# Servo motor for mail-sorting machines

## Who needs it and why
A national postal operator is refitting its sorting centres. Small belt axes there start, stop and index all day. The operator buys by framework tender, so the motor must fit the existing plates, cables and drives unaltered.

## Product
A brushless AC servo motor with a resolver. It has no gearbox and needs no holding brake.

## Targets
- 5,000 a year; mid-priced.
- 0.77 N·m continuous at 6,000 rpm; 3.08 N·m peak.
- Rotor inertia up to 0.25 kg cm².
- Belt pull of 150 N at the middle of the shaft end; 20,000 h without regreasing.
- At most 155 mm long with shaft, 75 mm wide, 110 mm high and 1.9 kg.

## Must fit
- Flange FF75 to IEC 60072: pilot 60 j6 x 2.5 mm, four M5 screws on a 75 mm circle, driven from the motor side.
- Shaft end 11 j6 x 23 mm, key 4 x 4 x 12 mm, M4 centre thread.
- Aluminium plate 250 x 250 x 6 mm, whose top edge is 35 mm above the shaft axis. Cables arrive over this edge from the shaft side.
- M23 receptacles: 8-position power, 12-position signal. The cable plugs are 28 mm across.
- Drive: 300 V DC bus, 2.5 A continuous, 9 A peak; resolver supply 7 V at 10 kHz, ratio 0.5; input for a thermal contact.

## Environment and service
- Air up to 40 °C, paper dust, splashes during cleaning: IP54.
- All outer metal earthed.
- The workshop can replace the resolver without separating the motor's body.

---

Stations (z) are in mm behind the flange face.

## 1. What the belt and the duty ask

- Output is 0.77 N·m × 628 rad/s = 484 W.
- The belt pulls 12.5 mm in front of the flange. With bearing centres at z = 11 and 64, the front bearing takes 150 × 76.5/53 = 217 N and the rear one 67 N.
- The pull can coincide with 3.08 N·m peak torque.
- There is no fan, so heat leaves mainly through the flange.

## 2. The iron is the outer skin

The mounting screws fix the corners. An M5 head, 8.5 mm across on the 75 mm circle, leaves room for a body wall 21.3 mm from the axis, with about 1 mm to spare. The body is therefore 67 mm square with relieved corners.

The obvious layout puts the stator in an aluminium tube. The slots end 26.8 mm from the axis and the corner relief comes in to 32.2 mm, which leaves 5.4 mm of iron. Half a pole's flux, 0.205 mWb, through 5.4 × 25.5 mm is 1.5 T. A 3 mm tube would leave 2.4 mm and ask for 3.3 T, which steel can't carry. A wider body doesn't help, because the screws stay where they are.

So the painted stack is the skin, clamped between two housings by four M5 × 55 screws. Their holes lie behind teeth, where the iron is deepest.

## 3. Enough torque in a short, light rotor

Twelve slots and four poles take six full-pitch coils of 144 turns, two in series per phase. A pole flux of 0.41 mWb is 0.64 T over 25.1 × 25.5 mm. It gives 4.44 × 33.3 Hz × 288 × 0.00041 = 17.5 V a phase at 1,000 rpm, or 30 V between lines. That is √3 × 30/104.7 = 0.50 N·m/A cold.

Ferrite magnets are cheaper, but 3 mm of them across a 0.7 mm gap give about 0.4 × 3/3.7 = 0.32 T. The stack would at least double, to 51 mm, and the motor would reach at least 165 mm. We use neodymium arcs.

The rotor is 31.2 mm across in a 32 mm bore, with an inertia of about 0.21 kg cm². At 35 mm it would be near 0.3, since inertia grows with the fourth power of diameter.

Cogging repeats every 30°, so two magnet rows stand 15° apart. A skewed stack would do the same, but would twist the screw holes too. One hub design serves both rows: the second goes on end for end.

At 6,000 rpm a 5.3 g magnet pulls outward with 0.0053 × 0.0138 × 628² = 29 N. Glue holds it, and 0.3 mm of glass tape backs the glue.

## 4. Keeping a 0.4 mm gap true

The bearings must run true to the stator bore. Stamped outlines and pin holes aren't accurate enough, and the bore itself must stay open for the rotor.

Each set of end turns is therefore potted in a steel sleeve, which is ground on a mandrel in the stator bore to 56.98 mm. It slides into a 57 H7 bore that is turned together with the bearing seat. The sleeve also carries heat from the end turns to the housing. Two spring pins only set the housings' angle.

The end laminations are ground until the stack is 25.5 mm long within 0.03 mm. At the spring's 56 N/mm that shifts the bearing preload by 2 N. Whether shims can be left out depends on the other lengths, still to be added up.

## 5. Bearings and shaft

The front 6201 is locked both ways by shoulders and circlips. The rear 6001 slides against a 45 N wave spring, which takes up thermal growth. Its 28 mm outside passes through the 32 mm stator bore, so the rotor goes in from the front with both bearings on; a second 6201 wouldn't pass.

With preload, the front bearing carries up to 0.56 × 217 + 2.3 × 45 = 225 N. With a rating of about 7 kN, its fatigue life is (7,000/225)³ = 30,100 million turns, or 84,000 h at 6,000 rpm. Grease is the real limit.

The shaft is C45. Its highest bending stress in a groove is at the 11.5 mm relief by the front bearing's collar: 3.27 N·m/149 mm³ = 22 MPa. Peak torque adds 10 MPa of shear. A notch factor of 3 on both makes 85 MPa together, against about 280 MPa that C45 bears in rotating bending. At peak torque the output key presses on its pulley at 560 N/(8 × 1.5 mm) = 47 MPa.

## 6. Cables from the front

Receptacles on the rear would make the motor 139.8 + 25.8 = 165.6 mm long. One above the other, they would make it about 129 mm high. They stand side by side on a top box, facing forward, 30.6 mm apart for 28 mm plugs. At 52.2 mm above the axis, the plugs clear the plate's edge by 3.2 mm.

Inside, both sets of leads end in latched plugs. These pass the box's ports and two grommets, and are plugged in from the open rear, so nobody solders in the housing. The earth lead ends on bare metal under the box.

## 7. Heat and insulation

At 1.83 A the copper loses 1.5 × 11.6 Ω × 1.83² × 1.43 = 83 W hot. Iron and seals add about 17 W. We estimate 103 °C at the frame and 130 °C in the winding; a thermal switch in the potting opens at 155 °C.

A frame at 103 °C burns at a touch, and people clean around it. A yellow hot-surface sign, 25 mm a side, therefore faces whoever stands behind the plate. It is stuck in a 0.3 mm recess in the rear cover, so that a cloth doesn't catch its edge. Instructions packed with each motor, still to be written, must say to switch it off and let it cool before anyone cleans near it. From the shaft side, where the hot box stands 30 mm above the plate's edge, the sign can't be seen, and only the instructions warn. This hazard stays open until a second sign, on the box's top, is added to the model.

Slot liners and wedges are PPSU, whose long-term limit of about 160 °C is the lowest in the winding. The bearings are bought for 140 °C, with HNBR lips.

## 8. Dust, splash and a resolver that comes out

O-rings close both ends of the stack, the cover and the receptacles. A flat gasket closes the box. Thread lock seals the box screws, and the cover screws carry their own seals. At the shaft, the front bearing's lip is the only seal; an empty seat takes a 12 × 28 × 4 lip seal where cleaning is rougher.

The resolver sits behind the rear bearing. Its rotor is keyed and held by a nut; three clamps hold its stator, which can be turned to zero.

## How the pieces are made

- **Housings and terminal box:** die-cast A380, machined only at fits, faces and holes. At 5,000 a year the dies replace much milling. In cast iron, about 0.4 kg of castings would gain over 0.6 kg and break the mass limit.
- **Rear cover:** moulded PBT-GF30, parted at its rim.
- **Laminations:** stamped, and welded in two shallow grooves.
- **Sleeves and shaft:** turned, then ground at their fits.
- **Hubs:** sintered, with ribs and keyway pressed in.
- **Balance rings:** turned aluminium, drilled as balancing requires.
- **Liners, gasket and clamps:** cut from sheet. **Wedges:** sawn from profile.
- **Bought:** magnets, wire, bearings, resolver, connectors, seals, fasteners and the hot-surface sign.

## Assembly

1. Weld and grind the stack; press in the pins. Line and wind the slots, push in the wedges, add sleeves, switch and socket, pot, and grind the sleeves.
2. Build, wrap and balance the rotor; press on the rear bearing.
3. Lock the front bearing in its housing; press the rotor through and fit the shaft circlip.
4. Put grommets, spring and O-ring in the rear housing and slide in the stator.
5. Guide the rotor in on a fixture, because the magnets pull sideways. Tighten the tie screws crosswise.
6. Wire the box, connect earth, drop the plugs through the grommets and screw the box down.
7. Plug in the stator and fit the resolver. Lock the rotor with 1.8 A DC from U to V, turn the resolver to zero and clamp it.
8. Close the cover, which already bears its sign; test insulation, voltage and run-out. Pack the motor with its instructions.

For service, steps 8 and 7 are reversed. The body stays closed, but a new resolver must be zeroed.

## Check against the brief

| Target | Verdict |
|---|---|
| 0.77 N·m at 6,000 rpm | To be tested. Estimate 0.78 N·m hot: almost no margin; if it falls short, the stack must grow |
| 3.08 N·m peak | To be tested; about 7.3 A hot, of 9 A |
| 300 V bus, 2.5 A | To be tested; about 200 of 212 V, at 1.83 A; if that is too tight, fewer turns at more current |
| Inertia 0.25 kg cm² | Met by calculation: 0.21 |
| 150 N belt pull | Met by calculation in shaft and bearings |
| 20,000 h | Fatigue life met; grease life at about 100 °C or more to be worked out from the maker's curves, then tested |
| 155 × 75 × 110 mm | Met: 139.8 × 67 × 98.5 |
| 1.9 kg | Met by calculation: 1.68 |
| Flange, shaft end, receptacles, resolver, thermal contact | Met as drawn: pilot 60 j6 × 2.5, holes on 75 mm; end 11 j6 × 23, key 4 × 4 × 12, M4; 8 and 12 positions; 7 V, 10 kHz, ratio 0.5; contact on two power pins. Pin assignment and plug coding open: ask the operator |
| IP54 | To be tested, above all at the shaft; a leak there calls for the lip seal, whose drag costs torque |
| Earthing | Path provided; resistance to be tested |
| Resolver service | Met: only cover, plugs, clamps and nut come off |
| Mid price, 5,000 a year | Processes suit the volume; cost to be worked out |

Weak spots that stay open:

- The rating depends on the plate, and the motor sits at its edge, where heat spreads less well. Its temperature there must be worked out, then tested, and the motor derated without a plate.
- The rear housing's full upper corners block a straight key. The two upper mounting screws need an angled key, in the 41.7 mm behind the flange. If the operator, still to be asked, refuses that, these corners must be relieved.
- The resolver clamps are thin, so their screws are limited to about 0.45 N·m, which the instructions must state.
- From the shaft side no sign warns of the hot box. A second sign, on the box's top, must be added.

design.py (build123d, millimetres) builds the pieces and their assembly, and ends with product, the parts list, where each made piece names the folder of its shop programs. Its other words: bodies: what moves as one, the first standing still; joins: how the copies of a body hold; joints: a tree, each at 0 in the pose drawn; flexible: thin and springy; cables: drawn only; order: each copy with the way it comes from, and how far; show: about six seconds of the product at work; in_place: wound, tied or threaded where it sits; yearly: how many are made in a year; spec: the ratings, loads, sizes and flows of such a product; drives: what moves each axis; tolerances: datums, sizes and fits that matter, by piece. Part 1 of 2:

FILE: design.py
"""Brushless AC servo motor: 67 mm flange, four poles, resolver, no brake.

The round pieces are built about Z, which runs rearward along the shaft, with Y up. Sizes named *_Z are
stations on that axis, counted from the flange face; the two housings and the shaft have their origin there.
"""
from functools import cache
from math import ceil, cos, degrees, radians, sin, sqrt, tan

from build123d import *


# Body
FRAME = 67
HALF = FRAME / 2
LENGTH = 115.8
SCALLOP, SCALLOP_R = 21.3, 5  # the corner reliefs that let a key reach the mounting bolts
EDGE_R = 1
SKIN_DRAFT, CORE_DRAFT, ROOM_DRAFT = 0.6, 1.5, 1.2
STOCK = 0.5  # on the machined faces of the die castings

# Mounting face: IEC 60072 flange FF75, shaft end 11 j6 x 23, key DIN 6885 A 4 x 4 x 12, centre hole M4 after DIN 332 D
FLANGE_T, FLANGE_CLIP = 8, 3
PILOT_D, PILOT_H = 60, 2.5
PILOT_LIMITS, END_LIMITS = [-0.007, 0.012], [-0.003, 0.008]  # both j6
MOUNT_D, MOUNT_CIRCLE = 5.8, 75
MOUNTS = [(MOUNT_CIRCLE / 2 * cos(radians(a)), MOUNT_CIRCLE / 2 * sin(radians(a))) for a in (45, 135, 225, 315)]
END_D, END_L, END_CHAMFER = 11, 23, 0.7
KEY_W, KEY_L, KEYWAY_DEPTH = 4, 12, 2.5
KEY_GRIP = 0.03  # P9: the keys sit tight
SHOULDER_Z = -1
TIP_Z, KEY_Z = SHOULDER_Z - END_L, SHOULDER_Z - END_L / 2
CENTRE_DEPTH, CENTRE_MOUTH = 11, 7
ROTOR_ANGLE = -45

# Threads: pitch and tap drill
THREADS = {2.5: (0.45, 2.05), 3: (0.5, 2.5), 4: (0.7, 3.3), 5: (0.8, 4.2)}
DRILL_POINT = 140
LEAD_IN, EDGE_BREAK = 0.5, 0.3

# Tie screws and locating pins
TIE_X, TIE_Y, TIE_HOLE_D, TIE_L, TIE_TAP = 29.2, 16.6, 5.3, 55, 12
TIES = [(sx * TIE_X, sy * TIE_Y) for sx, sy in ((1, 1), (-1, 1), (-1, -1), (1, -1))]
NOTCH_W, NOTCH_DEPTH, TIE_HEAD_D, TIE_HEAD_H = 10, 5.4, 8.5, 3.5  # low heads, DIN 6912
PIN_D, PIN_L, PIN_DEPTH = 5, 35, 6.5  # the pins only clock the housings, in holes as wide as the tie screws'
COLUMNS = [(y, x) for x, y in TIES]  # the thick places above and below, which are cored out
PINS = [(x, y) for x, y in COLUMNS if y > 0]  # both above, so that neither housing goes on upside down
CORED_D, CORED_TAP_D, CORED_L, PIN_DRAFT = 4.6, 3.9, 18, 1

# Stator core: the die counts the sheets to their height within 0.25. They are pressed on a mandrel between two thicker end
# laminations and welded, and these are ground, square to the bore, until the stack is its length within 0.03
SHEET_T, SHEETS, END_SHEET_T = 0.5, 48, 0.75
STACK_L = SHEET_T * SHEETS + 2 * END_SHEET_T
STACK_Z = 24.2
REAR_Z = STACK_Z + STACK_L
WELD_W, WELD_DEPTH = 5, 0.5
BORE_D, SLOTS, TOOTH_W = 32, 12, 4.8
SLOT_ANGLE = 360 / SLOTS
SLOT_TOP, SLOT_CENTRE, SLOT_MOUTH = 17, 23.2, 2
SLOT_R = SLOT_CENTRE * sin(radians(SLOT_ANGLE / 2)) - TOOTH_W / 2
SLOT_ANGLES = [SLOT_ANGLE * (k + 0.5) for k in range(SLOTS)]
END_SLOT_TOP, END_SLOT_PLAY = 15, 0.25  # the end laminations' slots are open and wider, so that no ground edge cuts a liner

# Winding: six full-pitch coils in two tiers; the wire with its enamel fills 55% of a slot and 70% of an end turn.
# Heights count from the end of the core
TURNS, WIRE_D = 144, 0.425
LINER_T, CUFF, TAPE_T = 0.25, 1.5, 0.15
WEDGE_T, WEDGE_R, WEDGE_LAP = 0.5, 0.25, 2.5  # the cupped wedge lies inside the liner, and laps it that far
WEDGE_END = SLOT_TOP + WEDGE_LAP
COIL_SPAN, BUNDLE_ANGLE = 3 * SLOT_ANGLE, 24
TURNS_R, TIER_R, TURNS_OUT_R, TIER_GAP = 20, 24.3, 27.2, 0.4
FLARE_H, TIER_H, TURNS_H = 4, 5.5, 14.4
# An end turn's knuckle and bow, each as (inner radius, outer radius, foot, top, corner radius)
INNER_TIER = ((TURNS_R, TIER_R - TIER_GAP / 2, CUFF, TIER_H + 3, 0), (TURNS_R, TIER_R - TIER_GAP / 2, TIER_H + TIER_GAP, TURNS_H, 1.2))
OUTER_TIER = ((TURNS_R, TIER_R + 1.7, CUFF, TIER_H, 0), (TIER_R + TIER_GAP / 2, TURNS_OUT_R, CUFF + TIER_GAP, TURNS_H, 1))
# The first leg of each coil of U, V and W. Every phase enters at that leg of its inner coil, goes on from the second leg to the
# first of the outer coil opposite, and ends in the star: the phases start at 330, 90 and 210 electrical degrees
INNER_COILS = [345 - 120 * k for k in range(3)]
OUTER_COILS = [angle - 180 for angle in INNER_COILS]
POT_SKIN, POT_REAR_H, BOND_LINE = 0.4, 18.6, 0.02
SWITCH_SIZE, SWITCH_R, SWITCH_ANGLE = (5.4, 13.5, 2.4), 22.7, 180  # case TB02
SWITCH = Rot(0, 0, SWITCH_ANGLE) * Pos(SWITCH_R, 0, STACK_L + TURNS_H + TAPE_T)

# Registers: the end turns are potted in two steel sleeves, which are then ground true to the stator's bore. Each slides into an
# H7 bore that is turned with its housing's bearing seat, centres it, and hands it the heat of the end turns
REGISTER_D, REGISTER_PLAY = 57, 0.02
SLEEVE_BORE, SLEEVE_L = 55.4, 15.2
FRONT_REGISTER_L, REAR_REGISTER_L = SLEEVE_L + 0.6, POT_REAR_H + 0.7

# Seals: all are squeezed by about a fifth, in joints that close on their solid faces
CORD, GLAND_W, GLAND_H = 1.2, 1.5, 0.95
BODY_RING_D, COVER_RING_D = REGISTER_D, 75
GASKET_T, GASKET_W = 2, 1.9
GASKET_GROOVE_W, GASKET_GROOVE_H = 3, 1.55
GASKET_LINE = GASKET_GROOVE_W / 2  # its middle runs that far outside the hollow of the box, so that the foot covers all of the groove

# Rotor, with an inertia of 0.21 kg cm2 and a running gap of 0.4
POLES, MAGNET_T, MAGNET_EDGE_T, MAGNET_ARC, CROWN_ARC = 4, 3, 1.2, 81, 70
STAGGER = SLOT_ANGLE / 2
HUB_D, HUB_BORE, HUB_L, WRAP_T, RING_T = 24.6, 15, 13, 0.3, 3  # there are two hubs, one for each row of magnets
HUB_RIB_W, HUB_RIB_H = 1.7, 0.8
HUB_Z = STACK_Z + STACK_L / 2 - HUB_L
MAGNET_D, MAGNET_L = HUB_D + 2 * MAGNET_T, HUB_L - 0.2
GLUE_PLAY, PRESS = 0.1, 0.04  # the hubs are keyed and glued; the rings are reamed H7, and pressed on warm
SMALL_KEY_W, SMALL_KEYWAY_DEPTH, SMALL_KEY_SLOT = 3, 1.8, 1.4  # DIN 6885 A 3 x 3 x 12, for the hubs and for the resolver

# Bearings (bore, outside, width) for 140 C, sealed by lips of HNBR, with C3 play and polyurea grease, and what holds them
FRONT_BEARING, FRONT_BEARING_Z = (12, 32, 10), 6
REAR_BEARING, REAR_BEARING_Z = (12, 28, 8), 60
JOURNAL_D = FRONT_BEARING[0] + 0.01  # k5
FRONT_SEAT_D = FRONT_BEARING[1] - 0.02  # N7
COLLAR_Z = FRONT_BEARING_Z + FRONT_BEARING[2]
COLLAR_D, NECK_D = 17, 14.5
BORE_CLIP_D, BORE_CLIP_T, SHAFT_CLIP_D, SHAFT_CLIP_T, CLIP_PLAY = 33.7, 1.2, 11.5, 1, 0.1  # DIN 472 and DIN 471
WAVE_D, WAVE_W, WAVE_T, WAVE_H, WAVE_SQUEEZE = 27.5, 2.5, 0.35, 1.5, 0.2
REAR_SEAT_Z = REAR_BEARING_Z + REAR_BEARING[2] + WAVE_H
REAR_SEAT_D = REAR_BEARING[1] + 0.01  # H7: the outer ring slides

# Front housing
RECESS_D, RECESS_DEPTH, SEAL_SEAT_D = 30, 2.8, 28
SEAL_STOP_Z, SEAL_STOP_D = 4.5, 26  # the optional lip seal, 12 x 28 x 4, stops here, 0.5 short of the shaft's circlip
CAVITY_D, FRONT_FLOOR_Z = 56.5, 2
FRONT_BOSS_D, FRONT_BOSS_Z = 37.6, 19.3
RIB_T, RIB_Z, PAD_R = 2.6, 8, 7.2

# Rear housing
PARTING_Z, PARTING_STEP, COVER_Z, REAR_CLIP = 73.2, 0.1, 105.5, 4.5
WALL_Z, WALL_T, WALL_HOLE_D = 69.5, 3.5, 22  # the bearing wall
FLOOR_Z = WALL_Z + WALL_T
REAR_BOSS_D, REAR_BOSS_Z = 33.4, 59
ROOM_SIDE, ROOM_TOP, ROOM_SCALLOP, SCREW_BOSS_R = 30.3, 28, 18.3, 3  # the resolver's room
POCKET, POCKET_Z = [(29, 20.6), (29, 26.7), (18.6, 26.7), (23.4, 20.6)], 53  # cores out the upper corners
WINDOW_W, WINDOW_RS = 17.5, (19.2, 26)  # in the bearing wall, for the stator's socket
PAD_Y, PAD_Z = 32.8, PARTING_Z - 0.4  # the milled top, under the terminal box
LEAD_HOLES = [(side * 11.8, 89.2) for side in (1, -1)]  # (x, z) in the top, for the motor's and the resolver's leads
LEAD_HOLE_W, LEAD_HOLE_L, GROMMET_WALL, GROMMET_LIP = 12, 20.5, 1.5, 1.2  # either plug passes its grommet
EARTH_AT, LUG_T, LUG_L = (0, 97.5), 0.8, 10

# Resolver
RESOLVER_Z, RESOLVER_L, RESOLVER_D, RESOLVER_FLANGE_D, RESOLVER_FLANGE_T = 78, 16, 35, 38, 2
RESOLVER_ROTOR_D, RESOLVER_BORE = 20, 9
RESOLVER_PLAY = 0.01  # the least in either seat: its stator and rotor slide in, and are centred
RESOLVER_SEAT_D, RESOLVER_RING = RESOLVER_FLANGE_D + RESOLVER_PLAY, (34, 42)
CLAMP_Z = RESOLVER_Z + RESOLVER_FLANGE_T
LAND_Z, HEEL_R = CLAMP_Z - 0.4, 24.4  # each clamp bridges a relieved land, from its heel to the resolver's flange
CLAMP_R, CLAMP_D, CLAMP_T, CLAMP_NOSE, CLAMP_TAP = 22.2, 8.5, 2, 4.5, 6.5
CLAMP_ANGLES = (15, 135, 270)
CLAMPS = [(CLAMP_R * cos(radians(a)), CLAMP_R * sin(radians(a))) for a in CLAMP_ANGLES]
TAIL_D, TAIL_PITCH, TAIL_END_Z, RELIEF_D, RELIEF_W = 8, 1, 104, 6.4, 2
TAIL_Z = RESOLVER_Z + RESOLVER_L - RELIEF_W  # the thread's relief lies under the resolver, so the washer sits centred
WASHER_T, NUT_H = 1.6, 6.8

# The shaft's three keyways lie in one line: (diameter of the seat, middle, width of the key, depth)
KEYWAYS = [(END_D, KEY_Z, KEY_W, KEYWAY_DEPTH), (HUB_BORE, HUB_Z + HUB_L, SMALL_KEY_W, SMALL_KEYWAY_DEPTH),
           (RESOLVER_BORE, (RESOLVER_Z + TAIL_Z) / 2, SMALL_KEY_W, SMALL_KEYWAY_DEPTH)]

# Inner connectors, keyed and latched: (ways, pitch, thickness, length of the socket, length of the plug's grip).
# One socket is potted on the stator and reaches through the bearing wall; the other is part of the resolver
STATOR_PLUG, RESOLVER_PLUG = (5, 3, 4.6, 11, 7), (6, 1.5, 3.6, 5, 4)
SOCKET_ANGLE, SOCKET_R, SOCKET_H, SOCKET_TAIL = 60, 22.3, 17.2, 2
SOCKET = Rot(0, 0, SOCKET_ANGLE) * Pos(SOCKET_R, 0, STACK_L + SOCKET_H)
RESOLVER_SOCKET = Rot(0, 0, 120) * Pos(13.8, 0, RESOLVER_Z + RESOLVER_L)
SOCKET_WALL, PLUG_PLAY, LATCH_W, LATCH_T, BARB_H, BARB_L = 0.6, 0.05, 3, 0.5, 0.5, 1.6
PIN_SHARE, CONTACT_SHARE, CRIMP_DEPTH = 0.3, 0.6, 2  # a pin and its contact are that share of the pitch across
PARTITION_T = 0.4  # each of the stator's ways has a chamber of its own, which makes the creepage between two of them over 10

# Rear cover
COVER_L, COVER_INSET, COVER_EDGE_R = LENGTH - COVER_Z, 0.1, 1
COVER_WALL, COVER_END_T, COVER_DRAFT = 3.4, 2.8, 0.8
COVER_SCREWS = [(sx * 28.3, sy * 16.1) for sx, sy in ((1, 1), (-1, 1), (-1, -1), (1, -1))]
COVER_SEAT, COVER_BORE_D, COVER_BOSS_D, COVER_TAP = 3.5, 6.2, 9.6, 7.5
TONGUE_L, TONGUE_T, TONGUE_H = 5, 1.8, 2
TONGUES = [(0, ROOM_SIDE), (90, ROOM_TOP), (180, ROOM_SIDE), (270, ROOM_SIDE)]
SIGN_SIDE, SIGN_T, SIGN_DEPTH, SIGN_PLAY = 25, 0.2, 0.3, 0.3  # the hot-surface sign lies in a recess in the cover's end
M3_HOLE = 3.4

# Terminal box: built upright, from the middle of its front face at the level of its foot
BOX_TOP = 65  # above the axis
BOX_Z, BOX_W, BOX_L, BOX_R, BOX_DRAFT = 70.5, 58, 34.2, 3, 0.6
BOX_H = BOX_TOP - PAD_Y
FOOT_T, FOOT_FRONT, FOOT_STEP, FOOT_STEP_X, FOOT_REAR = 3.8, 2.6, 7.3, 24.5, 34.8
BOX_SCREW_X, BOX_SCREW_YS, GROOVE_W = 25.4, (11.1, 31.6), 6.4
BOX_REAR_SCREW_X = 26.2  # the rear screws stand wider, so that the box can't be screwed on the wrong way round
BOX_SCREWS = [(sx * x, y) for sx in (1, -1) for x, y in zip((BOX_SCREW_X, BOX_REAR_SCREW_X), BOX_SCREW_YS)]
BOX_WALL, BOX_FRONT_T, BOX_REAR_T, BOX_SIDE_T, BOX_RIB_W, BOX_RIB_Y = 2.6, 6, 3, 3.5, 5, 8

# Receptacles: M23 x 1, square flange with holes 19.8 apart
PORT_X, PORT_H, PORT_D, PORT_DEPTH = 15.3, 19.4, 20, 4.5
THROAT_W, THROAT_H, THROAT_DEPTH = 10, 18.6, 8  # an upright slot, which the plug on a receptacle's leads passes
PLATE_W, PLATE_T, PLATE_HOLES, PLATE_TAP, PLATE_DRILL = 25.4, 3.2, 19.8, 5.5, 6.2
PLATE_SEAM, PLATE_STEP = 1, 0.25
PLATE_SCREWS = [(sx * PLATE_HOLES / 2, sy * PLATE_HOLES / 2) for sx in (1, -1) for sy in (1, -1)]
PORT_SCREWS = [(side * PORT_X + x, PORT_H + y) for side in (1, -1) for x, y in PLATE_SCREWS]
PORT_RING_D, PORT_CORD = 21, 1
SHELL_D, SHELL_TAIL_D, SHELL_TAIL_L, INSERT_D = 23, 19.4, 3.5, 16.6
POWER_L, SIGNAL_L, CONTACT_BACK = 25.8, 23.2, 1.5
THICK_PIN_D, THIN_PIN_D, CONTACT_R = 2, 1, 5.9


def polar(r, angle):
    return r * cos(radians(angle)), r * sin(radians(angle))


POWER_PINS = [polar(CONTACT_R, a) for a in (150, 90, 30)] + [(0, 0)]  # U, V, W, earth
SWITCH_PINS = [polar(CONTACT_R, a) for a in (-30, -70)]
BRAKE_PLACES = [polar(CONTACT_R, a) for a in (-110, -150)]  # empty
SIGNAL_RING = [polar(CONTACT_R, 130 + 40 * k) for k in range(9)]
SIGNAL_PINS = SIGNAL_RING[:6]  # excitation, cosine, sine
SIGNAL_PLACES = SIGNAL_RING + [polar(2.4, a) for a in (30, 150, 270)]

# Leads, and the sleeved coil ends in the rear potting, which lie at two heights over the core
PHASE_D, THIN_LEAD_D, LINK_D, BEND = 1.3, 0.8, 0.7, 3.05  # bends have a radius of so many diameters
LOW_LINK_H, HIGH_LINK_H = 15.8, 17
INNER_END_R, OUTER_END_R, LINK_SHIFT = 22.2, 25.4, 8  # where the ends rise from the coils
LEAD_LANE, SERIES_LANE, SWITCH_LANES, STAR_LANE = 20.9, 23.8, (23.3, 24.3), 26.6

ON_FACE = (Align.CENTER, Align.CENTER, Align.MIN)


# Sketches and tools that several pieces share

def figure(corners, plane=Plane.XY):
    """A closed outline through corners (x, y) or (x, y, radius)."""
    with BuildSketch(plane) as sketch:
        Polygon(*[corner[:2] for corner in corners], align=None)
        for corner in corners:
            if len(corner) > 2:
                fillet(sketch.vertices().sort_by_distance((*corner[:2], 0))[0], corner[2])
    return sketch.sketch


def section(corners):
    """The half section (r, z) of a round piece."""
    return figure(corners, Plane.XZ)


def disc(d, at=(0, 0)):
    with BuildSketch() as sketch:
        with Locations(at):
            Circle(d / 2)
    return sketch.sketch


def both_sides(right):
    """A whole outline from its right half, which runs from the bottom to the top."""
    return right + [(-x, *rest) for x, *rest in reversed(right) if x]


def drafted(sketch, wide, narrow, angle):
    """A prism that has the sketch's size at z = wide, and tapers from there to z = narrow."""
    way = 1 if narrow > wide else -1
    with BuildPart() as prism:
        extrude(Pos(0, 0, wide) * sketch, abs(narrow - wide), dir=(0, 0, way))
        walls = prism.faces().sort_by(Axis.Z)[1:-1]
        draft(walls, Plane((0, 0, wide), z_dir=(0, 0, way)), angle)
    return prism.part


def drilled_depth(d, depth):
    """How deep the tap drill's full diameter goes for a thread of that depth."""
    return round(depth + 2 * THREADS[d][0], 1)


def point_length(d):
    return d / 2 / tan(radians(DRILL_POINT / 2))


def blind_hole(d, depth):
    """A drilled hole along +Z."""
    with BuildPart() as hole:
        revolve(section([(0, 0), (d / 2, 0), (d / 2, depth), (0, depth + point_length(d))]), Axis.Z)
    return hole.part


def tapped_hole(d, depth, drilled=None):
    """A blind thread along +Z, with its tap drill beyond it."""
    with BuildPart() as hole:
        Cylinder(d / 2, depth, align=ON_FACE)
        add(blind_hole(THREADS[d][1], drilled or drilled_depth(d, depth)))
    return hole.part


def scalloped_corner(inset=0, edge=EDGE_R):
    """The lower right corner of the body."""
    side, wall = HALF - inset, SCALLOP - inset
    return [(wall, -side, edge), (wall, -wall, SCALLOP_R + inset), (side, -wall, edge)]


def upper(corners):
    return [(x, -y, *rest) for x, y, *rest in reversed(corners)]


def waist_corners():
    """Front housing and stack: all four corners are scalloped."""
    return scalloped_corner() + upper(scalloped_corner())


def rear_corners(inset=0, edge=EDGE_R):
    """Rear housing and cover: scalloped below, full and clipped above."""
    side = HALF - inset
    clip = side - REAR_CLIP + inset * (2 - sqrt(2))
    return both_sides(scalloped_corner(inset, edge) + [(side, clip, edge), (clip, side, edge)])


def cored_holes(places, d, mouth, bottom):
    with BuildPart() as holes:
        for place in places:
            add(drafted(disc(d, place), mouth, bottom, PIN_DRAFT))
    return holes.part


def mouth_corners(z, way, length):
    """Where a housing meets the stack: its face, the O-ring's recess and the bore for the register sleeve."""
    gland, bore = BODY_RING_D / 2 + GLAND_W, REGISTER_D / 2
    steps = [(0, -2), (FRAME, -2), (FRAME, 0), (gland, 0), (gland, GLAND_H), (bore + 0.3, GLAND_H), (bore, GLAND_H + 0.3),
             (bore, length), (bore - 2, length), (bore - 2, 1), (0, 1)]
    return [(r, z + way * depth) for r, depth in steps]


def lean(length, angle=CORE_DRAFT):
    return length * tan(radians(angle))


# Housings

@cache
def front_cavity():
    """The hollow of the front housing as cast: room for the end turns round a ribbed bearing boss"""
    face, mouth, step = SEAL_STOP_Z - STOCK, STACK_Z + STOCK, FRONT_BEARING_Z + STOCK
    wall, boss = CAVITY_D / 2, FRONT_BOSS_D / 2
    seat, stop = FRONT_BEARING[1] / 2 - 0.3, SEAL_STOP_D / 2 - 0.3
    with BuildPart() as cavity:
        revolve(section([
            (0, mouth), (wall, mouth), (wall - lean(mouth - FRONT_FLOOR_Z), FRONT_FLOOR_Z, 1.5),
            (boss + lean(FRONT_BOSS_Z - FRONT_FLOOR_Z), FRONT_FLOOR_Z, 1.5), (boss, FRONT_BOSS_Z, 0.8), (seat, FRONT_BOSS_Z),
            (seat - lean(FRONT_BOSS_Z - step), step), (stop, step), (stop - lean(step - face, 3), face), (0, face)]), Axis.Z)
        rib = figure([(boss - 1, -RIB_T / 2), (wall + 1, -RIB_T / 2), (wall + 1, RIB_T / 2), (boss - 1, RIB_T / 2)])
        with PolarLocations(0, 4):
            add(drafted(rib, FRONT_FLOOR_Z - 1, RIB_Z, 2), mode=Mode.SUBTRACT)
        # A pad behind each notch
        for tie in TIES:
            add(drafted(disc(2 * PAD_R, tie), FRONT_FLOOR_Z - 1, NOTCH_DEPTH + 2.5, 2), mode=Mode.SUBTRACT)
        add(cored_holes(TIES, CORED_D, mouth, NOTCH_DEPTH))
        add(cored_holes(COLUMNS, CORED_D, mouth, FRONT_FLOOR_Z + 0.5))
    return cavity.part


@cache
def front_skin():
    """The outside of the front housing as cast; the die parts at the back of the flange."""
    face, clip = -PILOT_H - STOCK, HALF - FLANGE_CLIP
    flange = both_sides([(clip, -HALF, EDGE_R), (HALF, -clip, EDGE_R), (HALF, clip, EDGE_R), (clip, HALF, EDGE_R)])
    with BuildPart() as skin:
        add(drafted(figure(flange), FLANGE_T, -STOCK, SKIN_DRAFT))
        add(drafted(disc(PILOT_D + 2 * STOCK + 0.2), -STOCK, face, 2))
        add(drafted(figure(both_sides(waist_corners())), FLANGE_T, STACK_Z + STOCK, SKIN_DRAFT))
        add(drafted(disc(SEAL_SEAT_D - 0.6), face, SEAL_STOP_Z - STOCK, 3), mode=Mode.SUBTRACT)
        # The notches for the heads of the tie screws
        for x, y in TIES:
            with BuildSketch(mode=Mode.PRIVATE) as notch:
                SlotCenterPoint((1.2 * x, y), (x, y), NOTCH_W + 0.3)
            add(drafted(notch.sketch, face - 1, NOTCH_DEPTH, 2), mode=Mode.SUBTRACT)
    return skin.part


def flange_face_corners():
    """The turned mounting face with its pilot."""
    r = PILOT_D / 2
    return [(0, -PILOT_H), (r - LEAD_IN, -PILOT_H), (r, LEAD_IN - PILOT_H), (r, 0), (FRAME, 0), (FRAME, -5), (0, -5)]


def front_bore_corners():
    """Recess, empty seat for a shaft seal with its stop, bearing seat and circlip groove."""
    recess, seal, stop, seat, groove = RECESS_D / 2, SEAL_SEAT_D / 2, SEAL_STOP_D / 2, FRONT_SEAT_D / 2, BORE_CLIP_D / 2
    floor, groove_end = RECESS_DEPTH - PILOT_H, COLLAR_Z + BORE_CLIP_T + CLIP_PLAY
    return [(0, -PILOT_H), (recess + 0.3, -PILOT_H), (recess, 0.3 - PILOT_H), (recess, floor), (seal + 0.3, floor), (seal, floor + 0.3),
            (seal, SEAL_STOP_Z), (stop, SEAL_STOP_Z), (stop, FRONT_BEARING_Z), (seat, FRONT_BEARING_Z), (seat, COLLAR_Z), (groove, COLLAR_Z),
            (groove, groove_end), (seat, groove_end), (seat, FRONT_BOSS_Z - LEAD_IN), (seat + LEAD_IN, FRONT_BOSS_Z), (0, FRONT_BOSS_Z)]


def make_front_housing():
    with BuildPart() as housing:
        add(front_skin())
        add(front_cavity(), mode=Mode.SUBTRACT)
        for corners in (flange_face_corners(), front_bore_corners(), mouth_corners(STACK_Z, -1, FRONT_REGISTER_L)):
            revolve(section(corners), Axis.Z, mode=Mode.SUBTRACT)
        with Locations(*MOUNTS):
            Cylinder(MOUNT_D / 2, FLANGE_T, align=ON_FACE, mode=Mode.SUBTRACT)
        with Locations(*TIES):
            Cylinder(TIE_HOLE_D / 2, STACK_Z, align=ON_FACE, mode=Mode.SUBTRACT)
        with Locations(*[Location((x, y, STACK_Z), (180, 0, 0)) for x, y in PINS]):
            add(blind_hole(TIE_HOLE_D, PIN_DEPTH), mode=Mode.SUBTRACT)
    return housing.part


def room_corners():
    """The resolver's room at the rear face, round the bosses of the cover's screws."""
    x, y = COVER_SCREWS[0]
    r, nose = SCREW_BOSS_R, x - SCREW_BOSS_R
    return both_sides([
        (ROOM_SCALLOP, -ROOM_SIDE, 1.5), (ROOM_SCALLOP, -ROOM_SCALLOP, 5), (nose, -ROOM_SCALLOP, 1.5), (nose, r - y, 2.8), (ROOM_SIDE, r - y, 1.5),
        (ROOM_SIDE, y - r, 1.5), (nose, y - r, 2.8), (nose, y + r, 2.8), (ROOM_SIDE, y + r, 1.5), (ROOM_SIDE, ROOM_TOP, 1.5)])


@cache
def rear_skin():
    """The outside of the rear housing as cast; the die's parting line shows on its sides."""
    with BuildPart() as skin:
        add(drafted(figure(rear_corners(PARTING_STEP)), PARTING_Z, REAR_Z - STOCK, SKIN_DRAFT))
        add(drafted(figure(rear_corners()), PARTING_Z, COVER_Z + STOCK, SKIN_DRAFT))
    return skin.part


@cache
def turns_room():
    """The front hollow of the rear housing as cast: room for the end turns round the bearing boss"""
    mouth, step = REAR_Z - STOCK, REAR_SEAT_Z - STOCK
    wall, boss, seat, hole = CAVITY_D / 2, REAR_BOSS_D / 2, REAR_BEARING[1] / 2 - 0.3, WALL_HOLE_D / 2
    with BuildPart() as room:
        revolve(section([
            (0, mouth), (wall, mouth), (wall - lean(WALL_Z - mouth), WALL_Z, 0.5), (boss + lean(WALL_Z - REAR_BOSS_Z, 3), WALL_Z, 1.5),
            (boss, REAR_BOSS_Z, 0.8), (seat, REAR_BOSS_Z), (seat - lean(step - REAR_BOSS_Z), step, 0.5), (hole + lean(WALL_T, 3), step),
            (hole, FLOOR_Z), (0, FLOOR_Z)]), Axis.Z)
        add(cored_holes(TIES, CORED_TAP_D, mouth, REAR_Z + CORED_L))
        add(cored_holes(COLUMNS, CORED_D, mouth, REAR_Z + CORED_L))
    return room.part


@cache
def resolver_room():
    """The rear hollow as cast"""
    land, half = CLAMP_Z + STOCK, WINDOW_W / 2
    inner, outer = RESOLVER_RING[0] / 2, RESOLVER_RING[1] / 2
    with BuildPart() as room:
        add(drafted(figure(room_corners()), COVER_Z + STOCK, FLOOR_Z, ROOM_DRAFT))
        fillet(room.faces().sort_by(Axis.Z)[0].edges(), 0.5)
        # The ring that carries the resolver, with a lug for each clamp
        flank = lean(land - FLOOR_Z, 3)
        revolve(section([(inner - 1, FLOOR_Z), (inner, FLOOR_Z, 0.8), (inner + flank, land), (outer, land), (outer + flank, FLOOR_Z, 0.8),
                         (outer + 2, FLOOR_Z), (outer + 2, WALL_Z), (inner - 1, WALL_Z)]), Axis.Z, mode=Mode.SUBTRACT)
        for lug in CLAMPS:
            add(drafted(disc(CLAMP_D, lug), FLOOR_Z - 1, land, 3), mode=Mode.SUBTRACT)
        # Pockets core out the upper corners
        for side in (1, -1):
            add(drafted(figure([(side * x, y, 1.2) for x, y in POCKET]), FLOOR_Z, POCKET_Z, CORE_DRAFT))
        # A gap in the ring and a window in the bearing wall take the stator's socket
        gap = figure([(inner - 5, -half - 1), (outer + 2, -half - 1), (outer + 2, half + 1), (inner - 5, half + 1)])
        window = figure([(WINDOW_RS[0], -half, 1.2), (WINDOW_RS[1], -half, 1.2), (WINDOW_RS[1], half, 1.2), (WINDOW_RS[0], half, 1.2)])
        with Locations(Rot(0, 0, SOCKET_ANGLE)):
            add(drafted(gap, land + 1, FLOOR_Z, 3))
            add(drafted(window, FLOOR_Z, WALL_Z, 2))
    return room.part


def lead_hole(grow=0):
    """The outline of a way for the leads in the housing's top, or a line that far outside it."""
    with BuildSketch() as hole:
        SlotOverall(LEAD_HOLE_L + 2 * grow, LEAD_HOLE_W + 2 * grow, rotation=90)
    return hole.sketch


def on_pad(x, z):
    """A place on the milled top of the rear housing, with Z pointing into the housing."""
    return Location((x, PAD_Y, z), (90, 0, 0))


def make_rear_housing():
    seat, register = REAR_SEAT_D / 2, RESOLVER_SEAT_D / 2
    top_wall = PAD_Y - ROOM_TOP + 1
    with BuildPart() as housing:
        add(rear_skin())
        add(turns_room(), mode=Mode.SUBTRACT)
        add(resolver_room(), mode=Mode.SUBTRACT)
        revolve(section(mouth_corners(REAR_Z, 1, REAR_REGISTER_L)), Axis.Z, mode=Mode.SUBTRACT)
        # Bearing seat, resolver seat and the land for the clamps
        revolve(section([(0, REAR_BOSS_Z), (seat + LEAD_IN, REAR_BOSS_Z), (seat, REAR_BOSS_Z + LEAD_IN), (seat, REAR_SEAT_Z),
                         (0, REAR_SEAT_Z)]), Axis.Z, mode=Mode.SUBTRACT)
        reach = CLAMP_R + CLAMP_D / 2
        revolve(section([(0, RESOLVER_Z), (register, RESOLVER_Z), (register, LAND_Z - 0.3), (register + 0.3, LAND_Z), (HEEL_R, LAND_Z),
                         (HEEL_R, CLAMP_Z), (reach, CLAMP_Z), (reach, CLAMP_Z + 1), (0, CLAMP_Z + 1)]), Axis.Z, mode=Mode.SUBTRACT)
        # Rear face, and top with the gasket's groove
        with Locations((0, 0, COVER_Z)):
            Box(2 * FRAME, 2 * FRAME, 2, align=ON_FACE, mode=Mode.SUBTRACT)
        with Locations((0, PAD_Y, PAD_Z)):
            Box(2 * FRAME, 2, FRAME, align=(Align.CENTER, Align.MIN, Align.MIN), mode=Mode.SUBTRACT)
        extrude(gasket_band(GASKET_GROOVE_W).moved(on_pad(0, BOX_Z)), GASKET_GROOVE_H, dir=(0, -1, 0), mode=Mode.SUBTRACT)
        # Holes along the axis
        with Locations(*[(x, y, REAR_Z) for x, y in TIES]):
            add(tapped_hole(5, TIE_TAP), mode=Mode.SUBTRACT)
        with Locations(*[(x, y, REAR_Z) for x, y in PINS]):
            add(blind_hole(TIE_HOLE_D, PIN_DEPTH), mode=Mode.SUBTRACT)
        with Locations(*[Location((x, y, LAND_Z), (180, 0, 0)) for x, y in CLAMPS]):
            add(tapped_hole(3, CLAMP_TAP), mode=Mode.SUBTRACT)
        with Locations(*[Location((x, y, COVER_Z), (180, 0, 0)) for x, y in COVER_SCREWS]):
            add(tapped_hole(3, COVER_TAP), mode=Mode.SUBTRACT)
        # Holes through the top: the box's screws, the earth screw and the ways for the leads
        with Locations(on_pad(*EARTH_AT), *[on_pad(x, BOX_Z + y) for x, y in BOX_SCREWS]):
            Cylinder(3 / 2, top_wall, align=ON_FACE, mode=Mode.SUBTRACT)
        for hole in LEAD_HOLES:
            extrude(lead_hole().moved(on_pad(*hole)), top_wall, dir=(0, -1, 0), mode=Mode.SUBTRACT)
    return housing.part


def cover_seal_line(shift=0):
    """The middle of the O-ring's groove in the cover's rim, or a line that far inside it."""
    return rear_corners(COVER_INSET + COVER_WALL / 2 + shift, 2 - shift)


def cover_holes():
    """Counterbore and hole of each cover screw."""
    with BuildPart() as holes:
        for screw in COVER_SCREWS:
            add(drafted(disc(COVER_BORE_D + 2 * lean(COVER_L - COVER_SEAT, COVER_DRAFT), screw), COVER_L, COVER_SEAT, COVER_DRAFT))
            add(drafted(disc(M3_HOLE, screw), COVER_SEAT, 0, COVER_DRAFT))
    return holes.part


def cover_skin():
    with BuildPart() as skin:
        add(drafted(figure(rear_corners(COVER_INSET, COVER_EDGE_R + 0.4)), 0, COVER_L, COVER_DRAFT))
        fillet(skin.faces().sort_by(Axis.Z)[-1].edges(), COVER_EDGE_R)
    return skin.part


def cover_hollow():
    """The inside of the cover, round its four screw bosses and four ribs"""
    ceiling, half = COVER_L - COVER_END_T, TONGUE_T / 2
    with BuildPart() as hollow:
        add(drafted(figure(rear_corners(COVER_INSET + COVER_WALL, 1.5)), 0, ceiling, COVER_DRAFT))
        fillet(hollow.faces().sort_by(Axis.Z)[-1].edges(), 1)
        for screw in COVER_SCREWS:
            add(drafted(disc(COVER_BOSS_D + 0.3, screw), ceiling + 1, -1, COVER_DRAFT), mode=Mode.SUBTRACT)
        for angle, wall in TONGUES:
            root = wall - TONGUE_L
            with Locations(Rot(0, 0, angle)):
                add(drafted(figure([(root, -half), (HALF, -half), (HALF, half), (root, half)]), ceiling + 1, -1, COVER_DRAFT), mode=Mode.SUBTRACT)
    return hollow.part


def cover_tongues():
    """The ribs end in tongues that centre the cover in the housing"""
    half = TONGUE_T / 2 - 0.2
    with BuildPart() as tongues:
        for angle, wall in TONGUES:
            root, tip = wall - TONGUE_L + 0.4, wall - 0.2
            with Locations(Rot(0, 0, angle)):
                add(drafted(figure([(root, -half), (tip, -half), (tip, half), (root, half)]), 0, -TONGUE_H, 5))
    return tongues.part


def cover_groove():
    with BuildPart() as groove:
        add(drafted(figure(cover_seal_line(-GLAND_W / 2)), 0, GLAND_H, COVER_DRAFT))
        add(drafted(figure(cover_seal_line(GLAND_W / 2)), GLAND_H, 0, COVER_DRAFT), mode=Mode.SUBTRACT)
    return groove.part


def sign_outline(grow=0):
    """The triangle of the hot-surface sign, or a line that far outside it."""
    return figure([(*polar(SIGN_SIDE / sqrt(3) + 2 * grow, angle), 1.5 + grow) for angle in (90, 210, 330)])


def make_warning_sign():
    """Its black print isn't drawn."""
    with BuildPart() as sign:
        extrude(sign_outline(), SIGN_T, dir=(0, 0, 1))
    return sign.part


def make_rear_cover():
    with BuildPart() as cover:
        add(cover_skin())
        add(cover_hollow(), mode=Mode.SUBTRACT)
        add(cover_tongues())
        add(cover_groove(), mode=Mode.SUBTRACT)
        add(cover_holes(), mode=Mode.SUBTRACT)
        add(drafted(sign_outline(SIGN_PLAY), COVER_L, COVER_L - SIGN_DEPTH, 5), mode=Mode.SUBTRACT)
    return cover.part


def foot_corners():
    side = BOX_W / 2
    return both_sides([(FOOT_STEP_X, FOOT_FRONT, 1.5), (FOOT_STEP_X, FOOT_STEP, 0.8), (side, FOOT_STEP, 1), (side, FOOT_REAR, 2)])


def box_room_corners(grow=0):
    """The hollow of the terminal box at its foot, or a line that far outside it: it reaches out between the screws."""
    clear = GROOVE_W / 2 + BOX_WALL - grow
    narrow, wide = BOX_SCREW_X - clear, BOX_W / 2 - BOX_SIDE_T + grow
    front, back = BOX_SCREW_YS[0] + clear, BOX_SCREW_YS[1] - clear
    bulge, waist = 2 + grow, 3.2 - grow
    return both_sides([(narrow, BOX_FRONT_T - grow, bulge), (narrow, front, waist), (wide, front, bulge), (wide, back, bulge),
                       (narrow, back, waist), (narrow, BOX_L - BOX_REAR_T + grow, bulge)])


def box_room():
    with BuildPart() as room:
        add(drafted(figure(box_room_corners()), -STOCK, BOX_H - BOX_WALL, CORE_DRAFT))
        fillet(room.faces().sort_by(Axis.Z)[-1].edges(), 1)
        # A rib behind the inner screws of each receptacle keeps their holes blind
        rib = figure(both_sides([(BOX_RIB_W / 2, BOX_FRONT_T - 2), (BOX_RIB_W / 2, BOX_RIB_Y, 1.5)]))
        with Locations(*[(side * (PORT_X - PLATE_HOLES / 2), 0) for side in (1, -1)]):
            add(drafted(rib, BOX_H, -1, PIN_DRAFT), mode=Mode.SUBTRACT)
    return room.part


def port_cores(start=-1):
    """The two openings for the receptacles, which narrow into the hollow."""
    r = PORT_D / 2
    with BuildPart() as cores:
        for side in (1, -1):
            plane = Plane((side * PORT_X, 0, PORT_H), x_dir=(1, 0, 0), z_dir=(0, 0, 1))
            corners = [(0, start), (r + lean(-start, 2), start), (r - lean(PORT_DEPTH, 2), PORT_DEPTH), (THROAT_W / 2, THROAT_DEPTH), (0, THROAT_DEPTH)]
            revolve(figure(corners, plane), Axis(plane.origin, (0, 1, 0)))
            with BuildSketch(mode=Mode.PRIVATE) as throat:
                SlotOverall(THROAT_H, THROAT_W, rotation=90)
            with Locations(Location(plane.origin, (-90, 0, 0))):
                add(drafted(throat.sketch, PORT_DEPTH - 1, THROAT_DEPTH, 2))
    return cores.part


@cache
def box_skin():
    """The outside of the terminal box as cast: a hood on a foot, parted between the two."""
    side, front = BOX_W / 2, -STOCK - 0.1
    with BuildPart() as skin:
        add(drafted(figure(both_sides([(side, front), (side, BOX_L)])), FOOT_T, BOX_H, BOX_DRAFT))
        fillet(skin.faces().sort_by(Axis.Z)[-1].edges().filter_by(Axis.Y), BOX_R)
        ends = skin.faces().sort_by(Axis.Y)
        fillet([edge for face in (ends[0], ends[-1]) for edge in face.edges() if edge.center().Z > FOOT_T + 1], 1.2)
        # A groove in each side and a notch in each rear corner lead down to the screws
        grown = lean(BOX_H + 1 - FOOT_T, PIN_DRAFT)
        r, lip = GROOVE_W / 2 + grown, side + 0.1 - lean(BOX_H - FOOT_T, BOX_DRAFT)
        (groove, notch), root = BOX_SCREW_YS, BOX_SCREW_X - r
        out, behind = side + 3, BOX_L + 3
        recesses = [[(root, groove - r, r - 0.1), (lip, groove - r, 1), (lip, groove - r - 3), (out, groove - r - 3), (out, groove + r + 3),
                     (lip, groove + r + 3), (lip, groove + r, 1), (root, groove + r, r - 0.1)],
                    [(root, notch - r, r - 0.1), (lip, notch - r, 1), (lip, notch - r - 3), (out, notch - r - 3), (out, behind), (root, behind)]]
        for corners in recesses:
            for way in (1, -1):
                add(drafted(figure([(way * x, *rest) for x, *rest in corners]), BOX_H + 1, FOOT_T, PIN_DRAFT), mode=Mode.SUBTRACT)
        add(drafted(figure(foot_corners()), FOOT_T, -STOCK, 2))
    return skin.part


def make_terminal_box():
    with BuildPart() as box:
        add(box_skin())
        add(box_room(), mode=Mode.SUBTRACT)
        add(port_cores(), mode=Mode.SUBTRACT)
        # Milled foot and front face
        split(bisect_by=Plane.XY, keep=Keep.TOP)
        split(bisect_by=Plane.XZ, keep=Keep.BOTTOM)
        with Locations(*BOX_SCREWS):
            Cylinder(M3_HOLE / 2, FOOT_T, align=ON_FACE, mode=Mode.SUBTRACT)
        with Locations(*[Location((x, 0, z), (-90, 0, 0)) for x, z in PORT_SCREWS]):
            add(tapped_hole(2.5, PLATE_TAP, PLATE_DRILL), mode=Mode.SUBTRACT)
    return box.part


def gasket_band(width):
    """A band round the hollow of the box: the gasket, or its groove in the housing."""
    with BuildSketch() as band:
        add(figure(box_room_corners(GASKET_LINE + width / 2)))
        add(figure(box_room_corners(GASKET_LINE - width / 2)), mode=Mode.SUBTRACT)
    return band.sketch


def make_box_gasket():
    with BuildPart() as gasket:
        extrude(gasket_band(GASKET_W), GASKET_T, dir=(0, 0, 1))
    return gasket.part


# Stator

def slot_half_width(x, inset=0):
    """Half a slot's width at x, between its two parallel-sided teeth."""
    flank = radians(SLOT_ANGLE / 2)
    return x * tan(flank) - (TOOTH_W / 2 + inset) / cos(flank)


def slot_shape(top, inset=0):
    """A pear-shaped slot along +X, from x = top outward."""
    touch = SLOT_CENTRE - (SLOT_R - inset) * sin(radians(SLOT_ANGLE / 2))
    a, b = slot_half_width(top, inset), slot_half_width(touch, inset)
    with BuildSketch() as slot:
        with BuildLine():
            Polyline((touch, b), (top, a), (top, -a), (touch, -b))
            ThreePointArc((touch, -b), (SLOT_CENTRE + SLOT_R - inset, 0), (touch, b))
        make_face()
    return slot.sketch


def lamination_corners():
    """The stack is the motor's skin; a shallow groove above and below takes its welds."""
    groove = [(0, WELD_DEPTH - HALF, 4), (WELD_W / 2, -HALF, 2)]
    return both_sides(groove + waist_corners() + upper(groove))


def lamination_sketch(slot, pin_hole_d):
    with BuildSketch() as sheet:
        add(figure(lamination_corners()))
        Circle(BORE_D / 2, mode=Mode.SUBTRACT)
        with PolarLocations(0, SLOTS, SLOT_ANGLES[0]):
            add(slot, mode=Mode.SUBTRACT)
            Rectangle(SLOT_CENTRE, SLOT_MOUTH, align=(Align.MIN, Align.CENTER), mode=Mode.SUBTRACT)
        with Locations(*TIES):
            Circle(TIE_HOLE_D / 2, mode=Mode.SUBTRACT)
        with Locations(*PINS):
            Circle(pin_hole_d / 2, mode=Mode.SUBTRACT)
    return sheet.sketch


def make_lamination():
    with BuildPart() as lamination:
        extrude(lamination_sketch(slot_shape(SLOT_TOP), PIN_D), SHEET_T, dir=(0, 0, 1))
    return lamination.part


def make_end_lamination():
    """Its upper face is the ground one"""
    with BuildPart() as lamination:
        extrude(lamination_sketch(slot_shape(END_SLOT_TOP, -END_SLOT_PLAY), TIE_HOLE_D), END_SHEET_T, dir=(0, 0, 1))
    return lamination.part


def make_register_sleeve():
    """It stands on the end of the stack; its free end leads into the housing and through the O-ring"""
    inside, outside = SLEEVE_BORE / 2, (REGISTER_D - REGISTER_PLAY) / 2
    with BuildPart() as sleeve:
        revolve(section([(inside, 0), (outside, 0), (outside, SLEEVE_L - 1), (outside - EDGE_BREAK, SLEEVE_L), (inside, SLEEVE_L)]), Axis.Z)
    return sleeve.part


def make_slot_liner():
    """Its legs reach the tips of the teeth."""
    lip = SLOT_TOP + LINER_T * sin(radians(SLOT_ANGLE / 2))
    with BuildPart() as liner:
        with BuildSketch(Plane.XY.offset(-CUFF)):
            add(slot_shape(lip))
            add(slot_shape(SLOT_TOP, LINER_T), mode=Mode.SUBTRACT)
        extrude(amount=STACK_L + 2 * CUFF)
    return liner.part


def wedge_corners(inset=0, end=WEDGE_END):
    """The outside of a wedge from the tip of one leg to that of the other, or a line that far inside it."""
    top, r = SLOT_TOP + inset, WEDGE_R + WEDGE_T - inset
    a, b = slot_half_width(top, LINER_T + inset), slot_half_width(end, LINER_T + inset)
    return [(end, b), (top, a, r), (top, -a, r), (end, -b)]


def wedge_section():
    return wedge_corners() + wedge_corners(WEDGE_T)[::-1]


def make_slot_wedge():
    """A cup that shuts the slot, with its legs inside the liner's."""
    with BuildPart() as wedge:
        with BuildSketch(Plane.XY.offset(-CUFF)):
            add(figure(wedge_section()))
        extrude(amount=STACK_L + 2 * CUFF)
    return wedge.part


@cache
def end_turn(tier, skin=0):
    """A coil's rear end: two knuckles and the bow between them, bare or with a skin of that thickness."""
    knuckle, bow = tier
    width = BUNDLE_ANGLE + 2 * degrees(skin / TURNS_R)
    with BuildPart() as turn:
        for (inside, outside, foot, top, r), start, angle in ((knuckle, 0, 0), (knuckle, COIL_SPAN, 0), (bow, 0, COIL_SPAN)):
            low, high = STACK_L + max(foot - skin, CUFF), STACK_L + top + skin
            corners = [(inside - skin, low), (outside + skin, low), (outside + skin, high), (inside - skin, high)]
            outline = figure([(*corner, r + skin) if r else corner for corner in corners], Plane.XZ.rotated((0, 0, start - width / 2)))
            revolve(outline, Axis.Z, angle + width)
    return turn.part


def both_ends():
    """The rear and the front end of a coil."""
    return [Location(), Pos(0, 0, STACK_L) * Rot(0, 0, COIL_SPAN) * Rot(180, 0, 0)]


@cache
def coil(tier):
    """A coil as one bundle: two legs in their slots, which flare out to an end turn at each end"""
    legs, root, top = (Rot(0, 0, 0), Rot(0, 0, COIL_SPAN)), STACK_L + CUFF, STACK_L + FLARE_H
    with BuildPart() as flares:
        with BuildSketch(Plane.XY.offset(root)):
            with Locations(*legs):
                add(figure(wedge_corners(WEDGE_T, TURNS_R + 0.5)))
        extrude(amount=FLARE_H - CUFF)
        revolve(section([(0, root), (SLOT_TOP, root), (TURNS_R, top), (0, top)]), Axis.Z, mode=Mode.SUBTRACT)
    with BuildPart() as bundle:
        with BuildSketch(Plane.XY.offset(-CUFF)):
            with Locations(*legs):
                add(figure(wedge_corners(WEDGE_T)))
                add(slot_shape(WEDGE_END, LINER_T))
        extrude(amount=STACK_L + 2 * CUFF)
        with Locations(*both_ends()):
            add(end_turn(tier))
            add(flares.part)
    return bundle.part


def make_inner_coil():
    """Its end turns run straight on, and pass over the knuckles of the outer coils."""
    return coil(INNER_TIER)


def make_outer_coil():
    """Its end turns are bent outward, round the legs of the inner coils."""
    return coil(OUTER_TIER)


def phase_tape(tier):
    """Each end turn is bound, half lapped, down to the liners: four layers lie between two phases, and two before the sleeve."""
    with BuildPart() as tape:
        add(end_turn(tier, TAPE_T))
        add(coil(tier), mode=Mode.SUBTRACT)
    return tape.part


def make_inner_phase_tape():
    return phase_tape(INNER_TIER)


def make_outer_phase_tape():
    return phase_tape(OUTER_TIER)


def make_thermal_switch():
    with BuildPart() as switch:
        with BuildSketch():
            RectangleRounded(*SWITCH_SIZE[:2], 1)
        extrude(amount=SWITCH_SIZE[2])
    return switch.part


def bent(points, d):
    """The middle line of a wire of that diameter."""
    with BuildLine() as line:
        FilletPolyline(*points, radius=BEND * d)
    return line.wire()


def lane(r, start, end, height):
    """Points on a wire's way round over the end turns."""
    steps = ceil(abs(end - start) / 18)
    return [(*polar(r, start + (end - start) * k / steps), STACK_L + height) for k in range(steps + 1)]


def coil_end(r, angle, height):
    """Where a wire rises from its coil."""
    return [(*polar(r, angle), STACK_L + h) for h in (TURNS_H - 0.8, height)]


def link_lines():
    """The wires in the rear potting: three series links, two for the star, and five to the socket's tails."""
    low, high, ways = LOW_LINK_H, HIGH_LINK_H, []
    # In each phase: from the second leg of the inner coil to the first leg of the outer one
    for inner in INNER_COILS:
        start, end = inner + COIL_SPAN + LINK_SHIFT, inner + 180 - LINK_SHIFT
        ways.append(coil_end(INNER_END_R, start, high) + lane(SERIES_LANE, start + 18, end - 18, high) + coil_end(OUTER_END_R, end, high)[::-1])
    # Star: the second legs of the three outer coils
    u, v, w = [outer + COIL_SPAN for outer in OUTER_COILS]
    for start, end, way in ((u - 360, w - 3, 1), (v, w + 3, -1)):
        ways.append(coil_end(OUTER_END_R, start, low) + lane(STAR_LANE, start + 10 * way, end - 10 * way, low) + coil_end(OUTER_END_R, end, low)[::-1])
    # U, V and W: the first legs of the three inner coils
    tails = [(SOCKET * Pos(0, y, low - SOCKET_H)).position for y in contact_places(STATOR_PLUG)]
    u, v, w = INNER_COILS
    for start, r, first, last, tail in ((u - 360, INNER_END_R, 15, -30, 0), (v - 360, LEAD_LANE, 12, -17, 1), (w, LEAD_LANE, -12, 9, 2)):
        ways.append(coil_end(INNER_END_R, start, low) + lane(r, start + first, SOCKET_ANGLE + last, low) + [tails[tail]])
    # The thermal switch
    for r, last, tail in zip(SWITCH_LANES, (28, 15), (4, 3)):
        end = SWITCH * Pos(sqrt(r ** 2 - (SWITCH_SIZE[1] / 2) ** 2) - SWITCH_R, -SWITCH_SIZE[1] / 2, low - TURNS_H - TAPE_T)
        ways.append([(end * Pos(0, 0.3)).position] + lane(r, SWITCH_ANGLE - 26, SOCKET_ANGLE + last, low) + [tails[tail]])
    return [bent(way, LINK_D) for way in ways]

def make_potting():
    """One fill, under vacuum: a cap in each sleeve, joined through the slots. It soaks the coils, which are drawn solid"""
    bore, flare, outside = BORE_D / 2 + 0.2, TURNS_R - POT_SKIN, SLEEVE_BORE / 2 - BOND_LINE
    with BuildPart() as potting:
        for face, way, height in ((0, -1, SLEEVE_L), (STACK_L, 1, POT_REAR_H)):
            corners = [(bore, 0), (outside, 0), (outside, height, 0.5), (flare, height, 0.3), (flare, FLARE_H + 0.3), (bore, CUFF + 0.6)]
            revolve(section([(r, face + way * h, *rest) for r, h, *rest in corners]), Axis.Z)
        with PolarLocations(0, SLOTS, SLOT_ANGLES[0]):
            with Locations((bore + 0.05, 0, 0)):
                Box(SLOT_TOP - bore - 0.05, SLOT_MOUTH, STACK_L, align=(Align.MIN, Align.CENTER, Align.MIN))
        with BuildSketch(Plane.XY.offset(-CUFF)):
            with PolarLocations(0, SLOTS, SLOT_ANGLES[0]):
                add(slot_shape(SLOT_TOP))
        extrude(amount=STACK_L + 2 * CUFF, mode=Mode.SUBTRACT)
        for angles, tier in ((INNER_COILS, INNER_TIER), (OUTER_COILS, OUTER_TIER)):
            with Locations(*[Rot(0, 0, angle) for angle in angles]):
                with Locations(*both_ends()):
                    add(end_turn(tier, TAPE_T + BOND_LINE), mode=Mode.SUBTRACT)
                add(coil(tier), mode=Mode.SUBTRACT)
        with Locations(SWITCH):
            add(make_thermal_switch(), mode=Mode.SUBTRACT)
        with Locations(SOCKET):
            add(make_stator_socket(), mode=Mode.SUBTRACT)
            with Locations(*[(0, y) for y in contact_places(STATOR_PLUG)]):
                add(make_stator_pin(), mode=Mode.SUBTRACT)
        for line in link_lines():
            with BuildSketch(Plane(line @ 0, z_dir=line % 0)):
                Circle(LINK_D / 2 + BOND_LINE)
            sweep(path=line, mode=Mode.SUBTRACT)
    return potting.part


def make_spring_pin():
    """As it sits in its hole; free, it is 5.5 across."""
    r, wall = PIN_D / 2, 1
    with BuildPart() as pin:
        revolve(section([(r - wall, 0), (r - 0.3, 0), (r, 0.6), (r, PIN_L - 0.6), (r - 0.3, PIN_L), (r - wall, PIN_L)]), Axis.Z)
        Box(PIN_D, 0.3, PIN_L, align=(Align.MIN, Align.CENTER, Align.MIN), mode=Mode.SUBTRACT)
    return pin.part


# Rotor

def shaft_steps():
    """Each diameter of the shaft, from the front: (diameter, from, to)."""
    hub_from, hub_to = HUB_Z - RING_T, HUB_Z + 2 * HUB_L + RING_T + 0.5
    return [(END_D, TIP_Z, SHOULDER_Z), (JOURNAL_D, SHOULDER_Z, COLLAR_Z), (COLLAR_D, COLLAR_Z, hub_from), (HUB_BORE + PRESS, hub_from, hub_to),
            (NECK_D, hub_to, REAR_BEARING_Z), (JOURNAL_D, REAR_BEARING_Z, RESOLVER_Z), (RESOLVER_BORE - RESOLVER_PLAY, RESOLVER_Z, TAIL_Z),
            (TAIL_D, TAIL_Z, TAIL_END_Z)]


def shaft_corners():
    """The shaft's outline (r, z); every step is chamfered on its larger diameter."""
    steps, corners = shaft_steps(), []
    for k, (d, start, end) in enumerate(steps):
        before = steps[k - 1][0] if k else 0
        after = steps[k + 1][0] if k + 1 < len(steps) else 0
        for z, way, other in ((start, 1, before), (end, -1, after)):
            step = (d - other) / 2
            size = END_CHAMFER if other == 0 else step if step < 0.6 else EDGE_BREAK
            corners += [(d / 2 - size, z), (d / 2, z + way * size)][::way] if step > 0 else [(d / 2, z)]
    return list(dict.fromkeys((round(r, 3), round(z, 3)) for r, z in corners))


def shaft_grooves():
    """Circlip groove, a grinding relief at each bearing's shoulder, and the thread's relief: (diameter, from, to)."""
    width = SHAFT_CLIP_T + CLIP_PLAY
    starts = (FRONT_BEARING_Z - width, COLLAR_Z - width, REAR_BEARING_Z)
    return [*[(SHAFT_CLIP_D, z, z + width) for z in starts], (RELIEF_D, TAIL_Z, TAIL_Z + RELIEF_W)]


def make_shaft():
    with BuildPart() as shaft:
        revolve(section([(0, TIP_Z), *shaft_corners(), (0, TAIL_END_Z)]), Axis.Z)
        for d, start, end in shaft_grooves():
            revolve(section([(d / 2, start), (COLLAR_D, start), (COLLAR_D, end), (d / 2, end)]), Axis.Z, mode=Mode.SUBTRACT)
        with Locations((0, 0, TIP_Z)):
            add(tapped_hole(4, CENTRE_DEPTH), mode=Mode.SUBTRACT)
            Cone(CENTRE_MOUTH / 2, 0, CENTRE_MOUTH / 2 / tan(radians(30)), align=ON_FACE, mode=Mode.SUBTRACT)
        for d, middle, width, depth in KEYWAYS:
            with BuildSketch(Plane.YZ.offset(d / 2 - depth)):
                with Locations((0, middle)):
                    SlotOverall(KEY_L, width - KEY_GRIP, rotation=90)
            extrude(amount=width, mode=Mode.SUBTRACT)
    return shaft.part


def parallel_key(width):
    with BuildPart() as key:
        with BuildSketch(Plane.YZ):
            SlotOverall(KEY_L, width, rotation=90)
        extrude(amount=width)
        chamfer(key.edges().group_by(Axis.X)[0] + key.edges().group_by(Axis.X)[-1], 0.2)
    return key.part


def make_key():
    return parallel_key(KEY_W)


def make_small_key():
    return parallel_key(SMALL_KEY_W)


def keyed_bore(d):
    """A bore with a keyway along +X, for a small key."""
    with BuildSketch() as bore:
        Circle(d / 2)
        RectangleRounded(d / 2 + SMALL_KEY_SLOT, SMALL_KEY_W + 0.02, 0.2, align=(Align.MIN, Align.CENTER))
    return bore.sketch


def ring(inside, outside, length, edge=EDGE_BREAK):
    """A plain ring on z = 0, with its edges chamfered."""
    with BuildPart() as part:
        Cylinder(outside / 2, length, align=ON_FACE)
        Cylinder(inside / 2, length, align=ON_FACE, mode=Mode.SUBTRACT)
        if edge:
            chamfer(part.edges().filter_by(GeomType.CIRCLE), edge)
    return part.part


def hub_outline():
    """Four ribs stand between the magnets, half the stagger off the keyway."""
    with BuildSketch() as outline:
        Circle((HUB_D - GLUE_PLAY) / 2)
        with PolarLocations(0, POLES, (360 / POLES - STAGGER) / 2):
            RectangleRounded(HUB_D / 2 + HUB_RIB_H, HUB_RIB_W, 0.4, align=(Align.MIN, Align.CENTER))
    return outline.sketch


def hub_bore():
    return keyed_bore(HUB_BORE + GLUE_PLAY)


def make_rotor_hub():
    """The iron under one row of magnets. The second hub goes on the key end for end, which staggers the rows."""
    mouth = (HUB_BORE + GLUE_PLAY) / 2 + 0.2
    with BuildPart() as hub:
        extrude(hub_outline(), HUB_L, dir=(0, 0, 1))
        extrude(hub_bore(), HUB_L, dir=(0, 0, 1), mode=Mode.SUBTRACT)
        for z, way in ((0, 1), (HUB_L, -1)):
            depth = z + way * EDGE_BREAK
            revolve(section([(0, z), (mouth + EDGE_BREAK, z), (mouth, depth), (0, depth)]), Axis.Z, mode=Mode.SUBTRACT)
    return hub.part


def hub_places():
    return [Location(), Pos(0, 0, 2 * HUB_L) * Rot(180, 0, 0)]


def make_balance_ring():
    return ring(HUB_BORE, MAGNET_D, RING_T)


def make_magnet():
    """An arc with thinned edges, against cogging."""
    inner, crown, edge = HUB_D / 2, MAGNET_D / 2, HUB_D / 2 + MAGNET_EDGE_T
    a, b = MAGNET_ARC / 2, CROWN_ARC / 2
    with BuildPart() as magnet:
        with BuildSketch():
            with BuildLine():
                ThreePointArc(polar(inner, -a), (inner, 0), polar(inner, a))
                Polyline(polar(inner, a), polar(edge, a), polar(crown, b))
                ThreePointArc(polar(crown, b), (crown, 0), polar(crown, -b))
                Polyline(polar(crown, -b), polar(edge, -a), polar(inner, -a))
            make_face()
        extrude(amount=MAGNET_L)
    return magnet.part
